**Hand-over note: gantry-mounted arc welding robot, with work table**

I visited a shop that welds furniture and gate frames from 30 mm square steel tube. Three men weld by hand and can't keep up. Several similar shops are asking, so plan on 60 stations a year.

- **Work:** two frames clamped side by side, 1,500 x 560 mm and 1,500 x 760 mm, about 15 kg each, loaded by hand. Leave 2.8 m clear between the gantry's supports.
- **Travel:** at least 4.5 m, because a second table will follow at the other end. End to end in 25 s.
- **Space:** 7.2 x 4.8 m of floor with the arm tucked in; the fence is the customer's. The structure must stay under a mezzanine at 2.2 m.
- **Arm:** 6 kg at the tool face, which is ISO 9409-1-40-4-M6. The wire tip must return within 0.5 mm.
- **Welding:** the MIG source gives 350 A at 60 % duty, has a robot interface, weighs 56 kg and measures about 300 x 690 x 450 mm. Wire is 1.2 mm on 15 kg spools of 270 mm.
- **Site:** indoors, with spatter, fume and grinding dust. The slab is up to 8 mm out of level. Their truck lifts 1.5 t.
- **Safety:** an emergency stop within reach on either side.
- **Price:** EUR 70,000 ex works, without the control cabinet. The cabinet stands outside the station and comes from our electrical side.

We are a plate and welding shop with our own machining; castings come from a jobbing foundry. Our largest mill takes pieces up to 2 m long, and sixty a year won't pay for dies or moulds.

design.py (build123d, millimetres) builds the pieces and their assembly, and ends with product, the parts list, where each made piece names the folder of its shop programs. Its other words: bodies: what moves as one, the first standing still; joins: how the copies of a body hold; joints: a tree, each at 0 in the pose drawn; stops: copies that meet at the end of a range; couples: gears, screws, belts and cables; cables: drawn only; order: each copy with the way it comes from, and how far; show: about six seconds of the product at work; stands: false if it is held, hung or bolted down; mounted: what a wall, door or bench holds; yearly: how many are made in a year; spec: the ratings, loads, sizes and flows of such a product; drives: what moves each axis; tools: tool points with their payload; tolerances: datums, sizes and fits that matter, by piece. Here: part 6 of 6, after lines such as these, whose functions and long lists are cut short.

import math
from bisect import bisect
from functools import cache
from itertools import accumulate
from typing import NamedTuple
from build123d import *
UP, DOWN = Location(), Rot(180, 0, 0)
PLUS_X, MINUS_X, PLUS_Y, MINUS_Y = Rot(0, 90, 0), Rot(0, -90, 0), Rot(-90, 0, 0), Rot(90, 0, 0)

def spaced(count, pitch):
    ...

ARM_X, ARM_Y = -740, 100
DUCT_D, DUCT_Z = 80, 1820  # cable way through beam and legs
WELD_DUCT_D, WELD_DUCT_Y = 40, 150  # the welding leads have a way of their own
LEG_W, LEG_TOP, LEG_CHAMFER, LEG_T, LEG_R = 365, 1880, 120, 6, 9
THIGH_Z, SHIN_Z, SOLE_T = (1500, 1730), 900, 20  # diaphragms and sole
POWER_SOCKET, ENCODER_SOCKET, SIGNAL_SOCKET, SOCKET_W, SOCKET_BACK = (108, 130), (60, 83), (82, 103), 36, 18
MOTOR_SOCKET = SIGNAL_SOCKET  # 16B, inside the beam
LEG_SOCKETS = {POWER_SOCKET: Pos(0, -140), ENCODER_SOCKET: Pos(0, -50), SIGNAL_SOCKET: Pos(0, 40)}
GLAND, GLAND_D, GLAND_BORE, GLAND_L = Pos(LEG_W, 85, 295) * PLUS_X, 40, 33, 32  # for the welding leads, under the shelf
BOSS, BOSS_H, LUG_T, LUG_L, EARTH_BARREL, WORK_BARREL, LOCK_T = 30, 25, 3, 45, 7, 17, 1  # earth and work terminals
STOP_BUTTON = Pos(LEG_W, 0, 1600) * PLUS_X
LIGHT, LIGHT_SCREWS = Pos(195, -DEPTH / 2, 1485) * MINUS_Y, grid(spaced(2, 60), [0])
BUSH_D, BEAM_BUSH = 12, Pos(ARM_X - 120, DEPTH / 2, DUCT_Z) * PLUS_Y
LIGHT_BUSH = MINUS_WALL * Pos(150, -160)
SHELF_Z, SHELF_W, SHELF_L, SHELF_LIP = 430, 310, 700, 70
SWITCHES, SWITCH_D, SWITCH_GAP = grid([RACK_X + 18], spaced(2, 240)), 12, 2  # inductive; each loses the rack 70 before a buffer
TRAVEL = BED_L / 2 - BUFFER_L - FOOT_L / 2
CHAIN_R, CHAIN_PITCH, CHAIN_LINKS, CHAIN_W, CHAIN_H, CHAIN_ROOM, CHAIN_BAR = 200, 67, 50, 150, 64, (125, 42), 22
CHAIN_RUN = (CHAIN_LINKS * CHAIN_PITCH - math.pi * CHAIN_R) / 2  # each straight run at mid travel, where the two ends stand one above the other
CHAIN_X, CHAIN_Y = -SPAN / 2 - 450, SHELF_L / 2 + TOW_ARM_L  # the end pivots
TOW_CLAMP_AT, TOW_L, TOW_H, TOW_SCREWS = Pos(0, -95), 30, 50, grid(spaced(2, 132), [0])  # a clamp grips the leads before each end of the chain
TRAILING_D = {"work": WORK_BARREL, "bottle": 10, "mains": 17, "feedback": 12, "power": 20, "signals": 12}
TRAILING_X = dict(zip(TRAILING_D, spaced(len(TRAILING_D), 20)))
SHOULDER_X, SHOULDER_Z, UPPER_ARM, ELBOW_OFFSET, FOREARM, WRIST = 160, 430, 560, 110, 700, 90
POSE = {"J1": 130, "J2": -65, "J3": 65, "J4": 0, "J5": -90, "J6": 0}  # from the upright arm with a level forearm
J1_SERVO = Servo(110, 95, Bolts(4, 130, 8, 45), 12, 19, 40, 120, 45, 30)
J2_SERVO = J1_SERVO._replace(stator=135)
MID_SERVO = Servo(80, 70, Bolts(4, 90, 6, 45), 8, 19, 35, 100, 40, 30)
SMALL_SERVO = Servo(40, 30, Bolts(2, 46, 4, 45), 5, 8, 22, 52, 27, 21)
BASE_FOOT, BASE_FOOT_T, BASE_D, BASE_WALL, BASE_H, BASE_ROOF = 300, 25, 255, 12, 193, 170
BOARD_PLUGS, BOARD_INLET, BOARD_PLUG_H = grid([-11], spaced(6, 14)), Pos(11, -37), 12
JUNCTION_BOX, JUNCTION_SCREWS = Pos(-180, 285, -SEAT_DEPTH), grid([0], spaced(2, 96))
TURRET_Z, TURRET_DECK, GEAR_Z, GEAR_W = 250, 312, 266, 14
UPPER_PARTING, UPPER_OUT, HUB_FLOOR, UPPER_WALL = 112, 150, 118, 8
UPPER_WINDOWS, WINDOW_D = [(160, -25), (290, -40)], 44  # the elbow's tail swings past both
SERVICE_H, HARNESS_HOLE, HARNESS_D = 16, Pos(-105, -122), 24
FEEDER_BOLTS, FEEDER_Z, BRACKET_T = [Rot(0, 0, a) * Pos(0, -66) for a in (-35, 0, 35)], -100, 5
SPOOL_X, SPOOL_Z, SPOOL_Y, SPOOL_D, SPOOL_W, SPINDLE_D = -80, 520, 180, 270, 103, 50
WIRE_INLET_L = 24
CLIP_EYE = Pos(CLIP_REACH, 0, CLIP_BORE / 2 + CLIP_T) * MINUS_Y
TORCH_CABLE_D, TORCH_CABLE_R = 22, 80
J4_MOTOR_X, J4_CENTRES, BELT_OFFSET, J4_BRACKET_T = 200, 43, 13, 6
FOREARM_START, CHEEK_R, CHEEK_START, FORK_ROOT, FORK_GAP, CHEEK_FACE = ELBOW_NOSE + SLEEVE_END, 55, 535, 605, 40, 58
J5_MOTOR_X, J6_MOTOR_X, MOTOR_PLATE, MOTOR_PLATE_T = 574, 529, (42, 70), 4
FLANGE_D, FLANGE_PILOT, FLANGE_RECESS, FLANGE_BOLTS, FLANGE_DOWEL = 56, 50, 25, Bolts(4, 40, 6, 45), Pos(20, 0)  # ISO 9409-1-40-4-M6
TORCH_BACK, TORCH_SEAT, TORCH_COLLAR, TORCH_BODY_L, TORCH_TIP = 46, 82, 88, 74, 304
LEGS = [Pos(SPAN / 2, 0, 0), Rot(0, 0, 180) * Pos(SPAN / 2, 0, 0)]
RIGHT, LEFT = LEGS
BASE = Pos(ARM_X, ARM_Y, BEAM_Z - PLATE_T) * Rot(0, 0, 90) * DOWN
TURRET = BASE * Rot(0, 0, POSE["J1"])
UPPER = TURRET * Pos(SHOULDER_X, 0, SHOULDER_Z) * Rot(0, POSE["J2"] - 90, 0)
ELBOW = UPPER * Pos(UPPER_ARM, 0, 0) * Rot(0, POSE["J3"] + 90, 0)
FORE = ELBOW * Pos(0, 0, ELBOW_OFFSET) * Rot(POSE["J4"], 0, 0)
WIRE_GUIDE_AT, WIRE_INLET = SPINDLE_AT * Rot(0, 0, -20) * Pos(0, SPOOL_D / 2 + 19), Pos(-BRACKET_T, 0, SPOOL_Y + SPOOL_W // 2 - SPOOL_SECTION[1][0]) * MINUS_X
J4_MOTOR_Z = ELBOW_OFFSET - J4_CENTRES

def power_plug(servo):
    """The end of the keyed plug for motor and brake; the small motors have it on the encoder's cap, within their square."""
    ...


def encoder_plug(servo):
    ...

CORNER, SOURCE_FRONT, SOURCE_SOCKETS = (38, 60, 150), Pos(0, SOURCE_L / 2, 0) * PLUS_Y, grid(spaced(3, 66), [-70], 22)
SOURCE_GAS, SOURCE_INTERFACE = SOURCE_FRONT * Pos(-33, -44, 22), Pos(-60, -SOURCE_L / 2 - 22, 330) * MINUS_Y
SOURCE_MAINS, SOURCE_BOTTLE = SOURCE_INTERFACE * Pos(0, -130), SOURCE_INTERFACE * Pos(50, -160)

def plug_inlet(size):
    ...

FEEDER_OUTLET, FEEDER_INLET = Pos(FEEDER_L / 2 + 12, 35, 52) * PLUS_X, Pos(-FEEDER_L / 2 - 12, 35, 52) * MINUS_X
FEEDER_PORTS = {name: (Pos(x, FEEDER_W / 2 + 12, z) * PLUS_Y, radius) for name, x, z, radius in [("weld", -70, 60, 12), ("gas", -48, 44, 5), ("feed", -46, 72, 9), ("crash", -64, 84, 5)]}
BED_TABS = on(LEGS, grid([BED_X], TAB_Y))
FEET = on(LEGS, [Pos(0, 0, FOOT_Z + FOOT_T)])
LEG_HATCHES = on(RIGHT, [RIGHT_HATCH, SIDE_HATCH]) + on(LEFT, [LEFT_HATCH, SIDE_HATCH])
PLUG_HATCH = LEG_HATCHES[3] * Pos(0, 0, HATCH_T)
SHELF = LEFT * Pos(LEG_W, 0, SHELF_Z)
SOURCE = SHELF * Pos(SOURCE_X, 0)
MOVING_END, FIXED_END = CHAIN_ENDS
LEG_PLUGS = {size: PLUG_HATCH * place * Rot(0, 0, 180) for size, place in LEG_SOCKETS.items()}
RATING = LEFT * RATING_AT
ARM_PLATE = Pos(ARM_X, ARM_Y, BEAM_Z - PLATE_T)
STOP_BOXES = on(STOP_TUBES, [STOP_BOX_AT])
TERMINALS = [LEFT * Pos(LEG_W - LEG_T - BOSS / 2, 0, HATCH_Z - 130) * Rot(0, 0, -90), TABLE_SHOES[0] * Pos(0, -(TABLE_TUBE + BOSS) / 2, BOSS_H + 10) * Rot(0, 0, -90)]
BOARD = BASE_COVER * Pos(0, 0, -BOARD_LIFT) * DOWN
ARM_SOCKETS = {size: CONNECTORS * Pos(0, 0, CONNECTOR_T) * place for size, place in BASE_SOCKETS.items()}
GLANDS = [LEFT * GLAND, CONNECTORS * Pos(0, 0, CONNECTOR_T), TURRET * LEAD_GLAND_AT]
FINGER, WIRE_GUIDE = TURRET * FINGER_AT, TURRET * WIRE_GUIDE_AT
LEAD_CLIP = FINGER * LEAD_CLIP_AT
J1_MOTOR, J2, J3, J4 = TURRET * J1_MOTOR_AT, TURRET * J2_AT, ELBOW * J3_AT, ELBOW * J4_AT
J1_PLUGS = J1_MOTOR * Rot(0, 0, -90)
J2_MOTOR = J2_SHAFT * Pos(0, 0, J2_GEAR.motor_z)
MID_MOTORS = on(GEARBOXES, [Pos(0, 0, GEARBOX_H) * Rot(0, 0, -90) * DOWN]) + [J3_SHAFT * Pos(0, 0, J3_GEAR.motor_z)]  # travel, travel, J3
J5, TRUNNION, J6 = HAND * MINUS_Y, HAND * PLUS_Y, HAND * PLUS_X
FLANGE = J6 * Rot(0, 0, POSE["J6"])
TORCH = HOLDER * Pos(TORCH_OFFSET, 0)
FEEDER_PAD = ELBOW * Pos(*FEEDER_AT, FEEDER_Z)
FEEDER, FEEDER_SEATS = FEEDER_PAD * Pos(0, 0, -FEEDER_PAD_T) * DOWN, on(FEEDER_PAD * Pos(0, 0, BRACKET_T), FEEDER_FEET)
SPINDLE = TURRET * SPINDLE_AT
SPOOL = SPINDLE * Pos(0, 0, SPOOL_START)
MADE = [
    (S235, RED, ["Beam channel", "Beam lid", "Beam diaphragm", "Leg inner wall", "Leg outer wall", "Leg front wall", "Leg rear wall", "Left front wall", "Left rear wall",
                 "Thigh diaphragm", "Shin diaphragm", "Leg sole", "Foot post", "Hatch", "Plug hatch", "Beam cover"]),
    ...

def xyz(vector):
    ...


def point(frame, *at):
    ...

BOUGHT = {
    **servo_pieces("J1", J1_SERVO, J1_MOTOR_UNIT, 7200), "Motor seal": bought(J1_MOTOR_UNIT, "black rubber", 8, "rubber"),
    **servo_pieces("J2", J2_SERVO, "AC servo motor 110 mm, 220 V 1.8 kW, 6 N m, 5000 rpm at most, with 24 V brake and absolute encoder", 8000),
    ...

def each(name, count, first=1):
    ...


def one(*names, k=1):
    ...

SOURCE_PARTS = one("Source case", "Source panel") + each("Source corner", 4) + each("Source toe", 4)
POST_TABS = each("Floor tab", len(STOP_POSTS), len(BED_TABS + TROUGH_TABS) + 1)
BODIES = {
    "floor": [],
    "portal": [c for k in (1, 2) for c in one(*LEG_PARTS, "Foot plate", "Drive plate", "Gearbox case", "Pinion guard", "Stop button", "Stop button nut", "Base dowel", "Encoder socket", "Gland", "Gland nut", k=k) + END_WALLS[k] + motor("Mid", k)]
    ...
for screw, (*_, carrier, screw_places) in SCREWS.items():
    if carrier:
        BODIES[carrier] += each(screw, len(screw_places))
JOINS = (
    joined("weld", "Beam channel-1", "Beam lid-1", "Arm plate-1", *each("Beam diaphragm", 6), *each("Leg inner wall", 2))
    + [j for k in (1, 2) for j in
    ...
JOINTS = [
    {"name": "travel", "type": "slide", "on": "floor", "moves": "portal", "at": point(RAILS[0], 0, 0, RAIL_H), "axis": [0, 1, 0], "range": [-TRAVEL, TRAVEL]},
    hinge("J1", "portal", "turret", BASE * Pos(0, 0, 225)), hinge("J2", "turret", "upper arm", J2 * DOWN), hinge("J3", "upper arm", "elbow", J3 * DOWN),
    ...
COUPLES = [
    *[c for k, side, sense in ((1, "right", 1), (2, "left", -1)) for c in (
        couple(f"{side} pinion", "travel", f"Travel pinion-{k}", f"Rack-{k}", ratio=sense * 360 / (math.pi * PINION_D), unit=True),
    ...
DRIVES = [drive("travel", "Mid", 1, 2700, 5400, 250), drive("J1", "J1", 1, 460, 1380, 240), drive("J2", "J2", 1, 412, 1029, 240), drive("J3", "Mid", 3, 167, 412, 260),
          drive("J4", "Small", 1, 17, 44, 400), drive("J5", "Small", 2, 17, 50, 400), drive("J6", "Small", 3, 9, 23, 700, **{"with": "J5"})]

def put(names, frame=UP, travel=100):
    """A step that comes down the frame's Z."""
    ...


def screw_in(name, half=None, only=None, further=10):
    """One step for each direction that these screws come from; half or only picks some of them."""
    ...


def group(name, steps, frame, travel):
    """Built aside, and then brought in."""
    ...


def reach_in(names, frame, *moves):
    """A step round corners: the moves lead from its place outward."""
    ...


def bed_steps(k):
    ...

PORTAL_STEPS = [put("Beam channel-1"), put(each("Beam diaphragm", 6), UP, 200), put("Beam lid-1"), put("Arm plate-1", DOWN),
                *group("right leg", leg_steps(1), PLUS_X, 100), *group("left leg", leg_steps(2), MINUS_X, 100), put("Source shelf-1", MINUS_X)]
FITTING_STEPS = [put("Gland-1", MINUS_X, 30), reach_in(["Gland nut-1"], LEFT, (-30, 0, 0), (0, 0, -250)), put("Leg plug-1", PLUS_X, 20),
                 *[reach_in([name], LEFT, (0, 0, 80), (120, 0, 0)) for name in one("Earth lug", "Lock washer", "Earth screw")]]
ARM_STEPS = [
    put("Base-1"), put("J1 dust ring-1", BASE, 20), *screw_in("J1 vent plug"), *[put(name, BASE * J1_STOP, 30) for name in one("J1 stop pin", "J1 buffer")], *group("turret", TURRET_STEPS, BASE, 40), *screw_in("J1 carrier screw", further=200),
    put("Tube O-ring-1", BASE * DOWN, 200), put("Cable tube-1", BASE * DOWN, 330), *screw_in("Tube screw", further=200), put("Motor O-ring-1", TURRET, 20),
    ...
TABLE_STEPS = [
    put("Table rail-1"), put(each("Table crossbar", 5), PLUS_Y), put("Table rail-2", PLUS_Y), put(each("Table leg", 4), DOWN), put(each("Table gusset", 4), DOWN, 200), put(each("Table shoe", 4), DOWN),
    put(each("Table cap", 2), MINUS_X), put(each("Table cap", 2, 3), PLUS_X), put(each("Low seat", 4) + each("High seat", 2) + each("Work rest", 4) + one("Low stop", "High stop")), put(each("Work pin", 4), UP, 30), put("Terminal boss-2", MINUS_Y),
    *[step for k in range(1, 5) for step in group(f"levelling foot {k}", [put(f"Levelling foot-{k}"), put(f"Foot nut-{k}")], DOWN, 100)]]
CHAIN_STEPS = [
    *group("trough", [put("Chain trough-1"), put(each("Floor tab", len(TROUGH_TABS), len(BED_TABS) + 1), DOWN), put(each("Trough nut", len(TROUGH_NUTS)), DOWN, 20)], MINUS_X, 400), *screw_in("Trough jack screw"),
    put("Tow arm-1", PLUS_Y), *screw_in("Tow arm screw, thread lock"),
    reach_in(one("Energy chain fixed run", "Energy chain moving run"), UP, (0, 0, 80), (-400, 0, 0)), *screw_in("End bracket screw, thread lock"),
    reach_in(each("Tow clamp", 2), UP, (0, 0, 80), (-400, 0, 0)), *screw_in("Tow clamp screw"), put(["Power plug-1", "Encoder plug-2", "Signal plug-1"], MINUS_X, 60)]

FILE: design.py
ORDER = [
    *bed_steps(1), *bed_steps(2), *group("portal", PORTAL_STEPS + FITTING_STEPS, UP, 450),
    put(each("Sole washer", 8), DOWN, 20), *screw_in("Sole screw"),
    *[step for k, side in enumerate(LEGS, 1) for step in (put(f"Stop button-{k}", side * PLUS_X, 60), reach_in([f"Stop button nut-{k}"], side, (-140, 0, 0), (0, 0, -370), (300, 0, 0)),
                                                           put(f"Cable bush-{k}", side * LIGHT_BUSH, 20))], put("Cable bush-3", BEAM_BUSH, 20),
    *[put(f"Hatch-{k}", place, 60) for k, place in enumerate(LEG_HATCHES[:3], 1)],
    *group("plugs", [put("Plug hatch-1"), put(one("Power socket", "Encoder socket", "Signal socket"), MINUS_X, 40), *screw_in("Socket screw")], MINUS_X, 60), *screw_in("Hatch screw"),
    put("Rating plate-1", RATING, 20), *screw_in("Wall screw"), put(one("Work light", "Light glass"), MINUS_Y), *screw_in("Light screw"), put("Junction box-1", DOWN), *screw_in("Junction screw"),
    *group("arm", ARM_STEPS, DOWN, 60), *[reach_in(each("Base screw", 2, k), BASE, (0, 0, 80), (x, 0, 0)) for k, x in ((1, -500), (3, 500))],
    put(one("Motor plug", "Encoder plug"), UP, 250), put("Beam cover-1"), *screw_in("Beam cover screw"),
    put("Spool bracket-1", J2 * DOWN, 200), *screw_in("Spool bracket screw"), put("Wire guide-1", SPINDLE, 30), *screw_in("Wire guide screw"), put("Conduit inlet-1", WIRE_GUIDE * WIRE_INLET, 20),
    put("Spool spindle-1", SPINDLE, 30), *screw_in("Spindle screw", further=30),
    put(one("Spool", "Welding wire"), SPINDLE, 140), put("Spool nut-1", SPINDLE, 30),
    *group("feeder", [put("Feeder bracket-1"), put("Feeder pad-1", FEEDER, 20), put("Wire feeder-1", FEEDER, 20), put(each("Insulating bush", 4, 5), FEEDER_PAD, 20), *screw_in("Feeder screw")], J3 * DOWN, 200), *screw_in("Feeder bracket screw"),
    put("Insulator-1", J6, 30),
    *group("torch", [put("Torch clamp-1"), put(each("Small dowel", 2, 2), J6 * DOWN, 20), put("Torch holder-1", J6 * DOWN, 20), *screw_in("Stalk screw"),
                     *group("pinned torch", [put(one("Torch shank", "Torch body", "Torch neck")), put("Small dowel-4", J6 * DOWN, 50)], J6, 70), *screw_in("Torch clamp screw")], J6, 30),
    put(each("Insulating bush", 4), J6, 20), *screw_in("Holder screw"),
    put(SOURCE_PARTS, MINUS_X, 350), *screw_in("Source screw"), *CHAIN_STEPS,
    *group("table", TABLE_STEPS, UP, 100), put("Cable lug-1", UP, 20), put("Lock washer-2", UP, 20), *screw_in("Work terminal screw"),
    put(one("Narrow frame", "Wide frame")), *[put(one("Toggle clamp", "Clamp grip", k=k)) for k in range(1, 7)], *screw_in("Clamp screw"),
    *[step for k, tab in enumerate(POST_TABS, 1) for step in group(f"stop post {k}", [put(tab), put(f"Stop post-{k}", UP, 200), put(f"Table cap-{k + 4}")], UP, 100)],
    *screw_in("Post jack screw"), *[put(one("Stop box", "Stop box head", k=k), place, 60) for k, place in enumerate(STOP_BOXES, 1)], *screw_in("Stop box screw"),
]


# ================================================================ cables
def corners(body, frame, *points):
    return [(body, Vector(point(frame, *p))) for p in points]


def plug(body, frame, straight):
    """The last two corners of a lead that runs down the frame's Z into its plug."""
    return corners(body, frame, (0, 0, straight), (0, 0, 0))


def lead(d, route, radius=None, finish="black rubber"):
    """A cable along the route's corners, each as round as radius (4 d, if not given) and its neighbours allow."""
    legs = [b - a for (_, a), (_, b) in zip(route, route[1:])]
    ways = [leg.normalized() for leg in legs]
    wanted = [0] + [(radius or 4 * d) * math.tan(math.radians(a.get_angle(b) / 2)) for a, b in zip(ways, ways[1:])] + [0]
    share = [leg.length / max(a + b, leg.length) for leg, a, b in zip(legs, wanted, wanted[1:])]
    through = [(*route[0], ways[0])]
    for k, (body, corner) in enumerate(route[1:-1], 1):
        reach = wanted[k] * min(share[k - 1], share[k])
        through += [(body, corner - ways[k - 1] * reach, ways[k - 1]), (body, corner + ways[k] * reach, ways[k])]
    through.append((*route[-1], ways[-1]))
    kept = [a for a, b in zip(through, through[1:]) if (b[1] - a[1]).length > 1] + through[-1:]
    return {"d": d, "finish": finish, "through": [[body, [round(v, 2) for v in at], xyz(heading)] for body, at, heading in kept]}


def bundle(route, sizes, turn=0):
    """The route once for each lead of sizes, each as near the middle as those before it allow; turn rolls them about it."""
    spots, taken, routes = sorted((complex(x, y) / 2 for x in range(-40, 41) for y in range(-40, 41)), key=abs), [], {}
    ways = [(b - a).normalized() for (_, a), (_, b) in zip(route, route[1:])]
    for name, d in sizes.items():
        spot = next(s for s in spots if all(abs(s - other) >= (d + e) / 2 for other, e in taken))
        taken.append((spot, d))
        side, routes[name] = Plane((0, 0, 0), z_dir=ways[0]).from_local_coords(Vector(spot.real, spot.imag).rotate(Axis.Z, turn)), []
        for (body, corner), before, after in zip(route, ways[:1] + ways, ways + ways[-1:]):
            mitre = side - before * (side.dot(before + after) / before.dot(before + after))
            routes[name].append((body, corner + mitre))
            side = mitre - after * mitre.dot(after)
    return routes


def leads(*names):
    return {name: LEAD_D[name] for name in names}


def layer(names):
    """The ways through the J1 tube of leads that lie side by side round the welding lead. They come from the side of the battery box."""
    ends, routes = list(accumulate(LEAD_D[name] for name in names)), {}
    for name, end in zip(names, ends):
        angle = LAYER_START + LAYER_SWEEP * (end - LEAD_D[name] / 2) / ends[-1]
        place, halfway = TURRET * Rot(0, 0, angle), BASE * Rot(0, 0, 90 + (angle + POSE["J1"]) % 360 / 2)
        routes[name] = corners("portal", halfway, (3 * LAYER_R, 0, BASE_ROOF - 80)) + corners("portal", place, (LAYER_R, 0, BASE_ROOF - 25)) + corners("turret", place, (LAYER_R, 0, TURRET_DECK + 70))
    return routes


LAYER_R, LAYER_START, LAYER_SWEEP = 14.5, 135, 270  # the gas hose and the feeder's lead fill the rest of the layer
LEAD_D = {"weld": 17, "gas": 8, "feed": 8, "crash": 4, "motors": 20, "P1": 8, "P2": 8, "P3": 7, "P4": 4.5, "P5": 4.5, "P6": 4.5, **{f"E{k}": 4 for k in range(1, 7)},
          "encoders": 11, "PR": 7, "PL": 7, "ER": 6, "EL": 6, "interface": 7, "PE": 6,
          **{name: 4 for name in ("stop R", "stop L", "limit R", "limit L", "home R", "home L", "light", "release")}}
POWER, ENCODERS = [f"P{k}" for k in range(1, 7)], [f"E{k}" for k in range(1, 7)]
RIGHT_LEADS, WELDING, SHAFT_X = ["PR", "ER", "stop R", "limit R", "home R", "light"], ["weld", "gas", "feed"], LEG_W / 2 + 30
POLES = {POWER_SOCKET: ["PR", "motors", "PL", "PE"], ENCODER_SOCKET: ["ER", "encoders", "EL"],
         SIGNAL_SOCKET: ["release", "light", "stop R", "limit R", "home R", "stop L", "interface", "limit L", "home L"]}
(WINDOW_X, WINDOW_Z), (ELBOW_WINDOW_X, ELBOW_WINDOW_Z) = UPPER_WINDOWS
TAIL_X, TAIL_Z = HARNESS_HOLE.position.X, -HARNESS_HOLE.position.Y

UP_LEG = bundle(corners("portal", LEFT, (SHAFT_X, 0, 1420), (SHAFT_X, 0, DUCT_Z)) + corners("portal", UP, (ARM_X - 340, 0, DUCT_Z), (ARM_X - 195, 0, DUCT_Z)),
                leads("motors", "encoders", *RIGHT_LEADS, "release"))
DOWN_LEG = bundle(corners("portal", UP, (ARM_X + 100, 0, DUCT_Z)) + corners("portal", RIGHT, (SHAFT_X, 0, DUCT_Z), (SHAFT_X, 0, 1680)), leads(*RIGHT_LEADS))
THROUGH_J1 = layer(["P1", "E1", *ENCODERS[2:], *POWER[2:], "crash", "E2", "P2"])
THROUGH_ARM = bundle(
    corners("turret", TURRET, (4, 0, 430), (4, 5, 490), (20, 100, 560))
    + corners("upper arm", UPPER, (180, 110, -135), (265, 90, -105), (235, 20, -30), (WINDOW_X, -5, WINDOW_Z), (WINDOW_X, -UPPER_PARTING, WINDOW_Z),
              (ELBOW_WINDOW_X, -UPPER_PARTING, ELBOW_WINDOW_Z), (ELBOW_WINDOW_X, -35, ELBOW_WINDOW_Z))
    + corners("elbow", ELBOW, (40, 5, -160), (-85, 10, -125), (-118, 20, -10)), leads(*POWER[2:], *ENCODERS[2:]))
THROUGH_TAIL = bundle(corners("elbow", ELBOW, (-122, 92, 40), (TAIL_X, 92, TAIL_Z), (TAIL_X, 8, TAIL_Z), (40, 0, ELBOW_OFFSET + 6)), leads(*POWER[3:], *ENCODERS[3:]))
THROUGH_J4 = bundle(corners("elbow", ELBOW, (170, 0, ELBOW_OFFSET)) + corners("forearm", FORE, (FOREARM_START + 60, 0, 0)), leads(*POWER[4:], *ENCODERS[4:]))
# The welding leads keep to their own ducts, drop down J1's axis through its tube, and pass round the J1 motor to the lead bracket.
# They are laid without twist at J1's zero, and twist between the glands in the base and on the turret
TO_TURRET = bundle(
    corners("portal", SHELF, (160, 400, -170), (170, 230, -190)) + corners("portal", GLANDS[0], (0, 0, 150), (0, 0, GLAND_L), (0, 0, -16), (0, 0, -80))
    + corners("portal", LEFT, (LEG_W - 80, 85, 620), (SHAFT_X, WELD_DUCT_Y, SHIN_Z - 80), (SHAFT_X, WELD_DUCT_Y, DUCT_Z), (-120, WELD_DUCT_Y, DUCT_Z))
    + corners("portal", UP, (ARM_X - 120, -WELD_DUCT_Y, DUCT_Z)) + corners("portal", GLANDS[1], (0, 0, 180), (0, 0, GLAND_L), (0, 0, -16)) + corners("portal", BASE, (0, 0, BASE_ROOF - 25))
    + corners("turret", TURRET, (0, 0, TURRET_DECK), (0, 0, 358), (16, 128, 446), (-142, 128, 388)) + corners("turret", LEAD_CLIP * CLIP_EYE, (0, 0, -20), (0, 0, 20))
    + corners("turret", GLANDS[2], (0, 0, -138), (0, 0, -16), (0, 0, GLAND_L), (0, 0, 110)) + corners("turret", TURRET, (160, -200, 480)), leads(*WELDING), -23)
TO_FEEDER = bundle(corners("elbow", ELBOW, (535, -110, 130), (490, -105, 338), (315, -85, 338), (268, -85, 75), (130, -100, 165), (-10, -58, 208), (-175, -72, 140), (-140, -50, -30)),
                   leads(*WELDING, "crash"))


def from_back(socket, size, names, name, straight):
    """The first two corners of one of the leads that leave a socket's back, side by side."""
    pole = spaced(len(names), (size[0] - 8) / len(names))[names.index(name)]
    return plug("portal", socket * Pos(pole, 0, -SOCKET_BACK) * DOWN, straight)[::-1]


def from_socket(name):
    size = next(size for size, names in POLES.items() if name in names)
    return from_back(PLUG_HATCH * LEG_SOCKETS[size], size, POLES[size], name, 90)


def to_arm(name, size):
    return lead(LEAD_D[name], from_socket(name) + UP_LEG[name] + plug("portal", ARM_SOCKETS[size] * plug_inlet(size), 45))


def arm_lead(name):
    axis, power = int(name[1]), name[0] == "P"
    route = from_back(ARM_SOCKETS[MOTOR_SOCKET], MOTOR_SOCKET, POWER, name, 25) if power else \
        plug("portal", BOARD * BOARD_PLUGS[axis - 1] * Pos(0, 0, BOARD_PLUG_H), 50)[::-1] + corners("portal", BASE, (-70, 4 * axis - 14, 55))
    route += THROUGH_J1[name]
    socket = power_plug if power else encoder_plug
    depth, high = -socket(SMALL_SERVO).position.Z, (SMALL_SERVO.square + LEAD_D[name]) / 2
    if axis == 1:
        route += corners("turret", TURRET, (-8, 8 + 12 * power, 490 - 32 * power), (-5, 125, 492 - 30 * power)) + plug("turret", J1_PLUGS * socket(J1_SERVO), 50 if power else 65)
    if axis == 2:
        route += corners("turret", TURRET, (46 - 10 * power, 70 + 10 * power, 395), (60 - 10 * power, 125, 325)) + plug("turret", J2_MOTOR * socket(J2_SERVO), 45 if power else 65)
    if axis > 2:
        route += THROUGH_ARM[name]
    if axis == 3:
        route += plug("elbow", MID_MOTORS[2] * socket(MID_SERVO), 45 if power else 70)
    if axis > 3:
        route += THROUGH_TAIL[name]
    if axis == 4:
        route += corners("elbow", ELBOW, (J4_MOTOR_X - depth - 30, 0, J4_MOTOR_Z + high + 8 + 6 * power), (J4_MOTOR_X - depth, 0, J4_MOTOR_Z + high))
    if axis > 4:
        x, side = (J5_MOTOR_X, 1) if axis == 5 else (J6_MOTOR_X, -1)
        y = side * (depth - CHEEK_FACE)
        route += THROUGH_J4[name] + corners("forearm", FORE, (J6_MOTOR_X - 40, y / 1.5, 27 * side), (x - 18, y, 27 * side), (x, y, high * side))
    return lead(LEAD_D[name], route)


def leg_leads(k, letter):
    side, start = LEGS[k - 1], lambda name: from_socket(name) + (UP_LEG[name] + DOWN_LEG[name] if k == 1 else [])
    down = lambda y: corners("portal", side, (SHAFT_X, y, SHIN_Z + 150), (SHAFT_X, y, SHIN_Z - 100))
    return [lead(7, start("P" + letter) + down(-20) + plug("portal", MID_MOTORS[k - 1] * power_plug(MID_SERVO), 40)),
            lead(6, start("E" + letter) + down(0) + plug("portal", MID_MOTORS[k - 1] * encoder_plug(MID_SERVO), 50)),
            *[lead(4, start(f"{name} {letter}") + down(y) + plug("portal", FEET[k - 1] * switch * Pos(0, 0, 14), 200)) for name, y, switch in zip(("home", "limit"), (-40, 20), SWITCHES)],
            lead(4, start("stop " + letter) + corners("portal", side, (SHAFT_X, 40, 1420)) * (k - 1) + plug("portal", side * STOP_BUTTON * Pos(0, 0, -45) * DOWN, 100))]


def to_feeder(name, start):
    return lead(LEAD_D[name], start + TO_FEEDER[name] + plug("elbow", FEEDER * FEEDER_PORTS[name][0], 85), 130)


def trailing(name, start, end=()):
    """A lead that comes down or up to the tow arm, and lies on the chain's middle line from clamp to clamp."""
    x, z, clamp_y = TRAILING_X[name], CHAIN_H / 2, TOW_CLAMP_AT.position.Y - TOW_L / 2
    run = [(x, clamp_y, z), (x, 0, z), (x, CHAIN_RUN + CHAIN_R, z)]
    return lead(TRAILING_D[name], [*start, *corners("portal", MOVING_END, (x, clamp_y - 100, z), *run), *corners("floor", FIXED_END, *run[::-1]), *end], CHAIN_R)


def from_controller(name, size, drop):
    start = plug("portal", LEG_PLUGS[size] * plug_inlet(size), drop)[::-1]
    return trailing(name, start + corners("portal", UP, (CHAIN_X + TRAILING_X[name], SHELF_L / 2 + 70, start[1][1].Z - 30)))


# Supplies, all from the controller's cabinet, which is left out, through the energy chain and three sockets of different sizes on the left leg:
#   220 V three-phase from one servo driver for each motor, 6 A rated and 18 A peak (for 3 s) for J1 and J2, 4 A and 12 A for J3 and travel, 1 A and 3 A for J4 to J6
#   each driver trips on overload, and a 20 A breaker feeds them all
#   24 V 10 A, with a fuse in every branch: 2 A for the light (0.9 A) and for each brake of J1 and J2 (0.9 A); 1 A for each other brake (0.5 A at J3 and travel, 0.3 A at J4 to J6),
#   for the switches, for the release box, for the interface and for the battery board
#   5 V 1 A from the regulator on the battery board for the arm's six encoders (0.6 A); with the power off, the board's 3.6 V cell keeps them counting
#   5 V with sense wires from their own drivers for the two travel encoders; a 3.6 V cell in each of these drivers keeps them counting
#   the welding source has its own 3 x 380 V 28 A lead, and gives 350 A at 32 V and 60 % duty to the torch, and 24 V 5 A to the feeder and its gas valve
# Leads:
#   motors, 36 cores: from drivers 1 to 6 and their brake outputs to the base's motor socket
#   P1 and P2, 4 x 1.5 + 2 x 0.5 mm2; P3, 4 x 1 + 2 x 0.5; P4 to P6, 6 x 0.3: from there to the plug of each motor, with earth and brake
#   PR and PL, 4 x 1 + 2 x 0.5: from drivers 7 and 8 to the travel motors
#   encoders, 8 screened pairs (six for data, 24 V, and the collision switch): to the base's encoder socket, and on to the battery board
#   E1 to E6, 3 pairs and a screen: from the board to the plug of each encoder; ER and EL, 4 pairs (5 V, sense, cell, data): to the travel encoders
#   the leads through J1 are single and made for torsion; the arm's own are tied only at the base's sockets and behind the turret's neck, 0.5 m apart
#   stop R and stop L, two channels: to the safety relay, which takes the torque off all drivers, drops the brakes and opens the source's inhibit loop;
#   the four fixed stops are in series with them
#   crash: from the torch's collision switch, by the torch cable, the feeder and the base's encoder socket, to the same relay
#   limit and home, R and L: to the travel drivers' inputs; each leg is homed on its own switch, which squares the portal
#   release: to the brake outputs; light: to a 24 V output
#   interface, 6 screened pairs: from the controller's welding card to the source: arc start, gas test and inch, set-points for voltage and wire speed (0 to 10 V),
#   arc established, and the inhibit loop, which shuts off current, wire and gas
#   weld, 70 mm2 (355 A continuous); gas, a 5 mm hose; feed, 2 x 1.5 + 4 x 0.5 for feed motor, tacho and valve: from the source through J1 to the feeder, and on as the torch cable;
#   all three are robot grades, for 360 degrees of twist a metre each way
#   work return, 70 mm2: from the source through the chain and round the left bed's end to the table's terminal, so that no welding current crosses a bearing
#   power, feedback and signals: from the controller through the chain to the plugs on the left leg
#   mains, 4 x 6 mm2, and bottle, a 6 mm hose: through the chain to the back of the source; all leads in the chain are chain grades, for bends of 7.5 diameters
#   PE, 10 mm2: from the power socket's earth to the portal's own terminal
# Left off: the corrugated conduit that sheathes the leads in legs and beam, the sleeve round the welding leads, the ties that hold the outside leads to the links,
# the fixed stops' leads, which run down their posts and along the floor to the cabinet,
# and the still lengths of the controller's cables, the mains lead and the bottle's hose, which run on uncut from the trough's clamp to cabinet, wall and bottle
CABLES = [
    *[arm_lead(name) for name in POWER + ENCODERS], *leg_leads(1, "R"), *leg_leads(2, "L"), to_arm("motors", MOTOR_SOCKET), to_arm("encoders", ENCODER_SOCKET),
    lead(9, from_back(ARM_SOCKETS[ENCODER_SOCKET], ENCODER_SOCKET, ["encoders", "crash"], "encoders", 36) + corners("portal", BASE, (-10, -56, 66)) + plug("portal", BOARD * BOARD_INLET * Pos(0, 0, BOARD_PLUG_H), 100)),
    lead(4, from_socket("release") + UP_LEG["release"] + corners("portal", BEAM_BUSH, (0, 0, -240), (0, 0, 190), (-45, 124, 190))
         + plug("portal", ARM_PLATE * JUNCTION_BOX * Pos(25, 40, -22) * PLUS_Y, 40)),
    lead(4, from_socket("light") + UP_LEG["light"] + DOWN_LEG["light"] + corners("portal", RIGHT, (SHAFT_X, -30, 1400))
         + corners("portal", RIGHT * LIGHT_BUSH, (0, 0, -80), (0, 0, 4), (0, 0, 24), (-40, -170, 26), (80, -280, 30), (160, -90, 34), (50, 10, 38), (-40, -110, 42), (70, -230, 46), (125, -70, 50))
         + plug("portal", RIGHT * LIGHT * Pos(30, -142, 40) * MINUS_Y, 30), 60, "#6a3a38 rubber"),
    lead(7, from_socket("interface") + corners("portal", LEFT * LIGHT_BUSH, (0, 0, -90), (0, 0, 50), (180, -60, 50)) + plug("portal", SOURCE * SOURCE_INTERFACE, 60)),
    *[to_feeder(name, plug("portal", SOURCE * port, 80)[::-1] + TO_TURRET[name])
      for name, port in zip(WELDING, (SOURCE_FRONT * SOURCE_SOCKETS[1], SOURCE_GAS, SOURCE_FRONT * SOURCE_SOCKETS[0]))],
    to_feeder("crash", from_back(ARM_SOCKETS[ENCODER_SOCKET], ENCODER_SOCKET, ["encoders", "crash"], "crash", 25) + THROUGH_J1["crash"][1:]
              + corners("turret", TURRET, (50, 60, 385), (65, 105, 350), (205, 100, 305), (295, 20, 390), (262, -40, 540))),
    lead(TORCH_CABLE_D, plug("elbow", FEEDER * FEEDER_OUTLET, 150)[::-1] + corners("elbow", ELBOW, (235, 135, -30), (85, 135, -45), (85, -5, -85))  # this S is the slack for J4 to J6
         + corners("forearm", FORE, (250, 0, -TORCH_CABLE_R), (440, 0, -TORCH_CABLE_R), (590, 0, -84), (800, 0, -135))
         + corners("tool", TORCH, (0, 0, TORCH_BACK - 60), (0, 0, TORCH_BACK)), 110, "#3d3528 rubber"),
    lead(1.2, corners("turret", SPOOL * Rot(0, 0, -54), (0, SPOOL_D / 2 - 7, SPOOL_W // 2)) + corners("turret", WIRE_GUIDE * WIRE_INLET, (0, 0, -16), (0, 0, -BRACKET_T)), 15, "copper"),
    lead(5, plug("turret", WIRE_GUIDE * WIRE_INLET * Pos(0, 0, WIRE_INLET_L), 70)[::-1] + corners("turret", TURRET, (-270, 130, 430))
         + corners("elbow", ELBOW, (-60, -455, -245), (-335, -435, -190)) + plug("elbow", FEEDER * FEEDER_INLET, 120), 150),  # wire conduit; its bow is the slack for J2 and J3

    trailing("work", plug("portal", SOURCE * SOURCE_FRONT * SOURCE_SOCKETS[2], 80)[::-1] + corners("portal", SHELF, (235, 400, -200), (240, 150, -230), (310, -380, -230), (290, -420, -20)),
             corners("floor", LEFT, (500, -440, 46), (372, -100, 9), (372, 3000, 9), (-292, 3000, 9), (-292, 2450, 9)) + plug("floor", TERMINALS[1] * Pos(LUG_L, 0, WORK_BARREL / 2) * PLUS_X, 120)),
    lead(6, from_socket("PE") + plug("portal", TERMINALS[0] * Pos(LUG_L, 0, EARTH_BARREL / 2) * PLUS_X, 70), finish="green rubber"),
    from_controller("power", POWER_SOCKET, 100), from_controller("feedback", ENCODER_SOCKET, 160), from_controller("signals", SIGNAL_SOCKET, 180),
    *[trailing(name, plug("portal", SOURCE * port, 88)[::-1]) for name, port in (("mains", SOURCE_MAINS), ("bottle", SOURCE_BOTTLE))],
]


def move(seconds, *values, **how):
    return {"move": dict(zip(["travel", *POSE], values)), "seconds": seconds, **how}


SHOW = [move(1.6, -1900, -172, -7, 4, 21, 3, 45), move(0.4, -1900, -172.3, -0.6, -8, 21.6, 8.9, 45), move(0.6, -1930, steady=True),
        move(0.4, -1930, -168, 0, 11, 10, 20, 30), move(1.2, -2000, -47, 86, -62, 6, 5, -40), move(0.4, -2000, -48.1, 88.3, -75.6, 5.8, 4.8, -40),
        move(0.6, -2030, steady=True), move(0.4, -2030, -47, 86, -58, 6, 35, -40), move(1.4, 0, 0, 0, 0, 0, 0, 0)]

product = {
    "name": "Travelling portal with an inverted six-axis arc welding arm",
    "yearly": 60,
    "pieces": {**{name: {"folder": name.lower().replace(" ", "_"), "material": material, "finish": finish} for material, finish, names in MADE for name in names}, **BOUGHT},
    "bodies": BODIES, "joins": JOINS, "joints": JOINTS, "couples": COUPLES, "drives": DRIVES, "cables": CABLES, "order": ORDER, "show": SHOW,
    "stops": [{"joint": "travel", "at": -TRAVEL, "between": ["Foot plate-1", "Buffer-1"]}, {"joint": "travel", "at": TRAVEL, "between": ["Foot plate-1", "Buffer-2"]}],
    "tolerances": {"together": [["Turret", "Stop finger"]]},
    "tools": [{"on": "Tool flange-1", "at": point(FLANGE, 0, 0, WRIST), "payload_kg": 6}],
    "stands": False, "mounted": each("Floor tab", len(BED_TABS)) + POST_TABS + each("Levelling foot", 4),  # by the building's anchors, which are left out
    "spec": {"grams": 2300000, "mates": [["Tool flange-1", f"PCD {FLANGE_BOLTS.pcd}"]]},
}
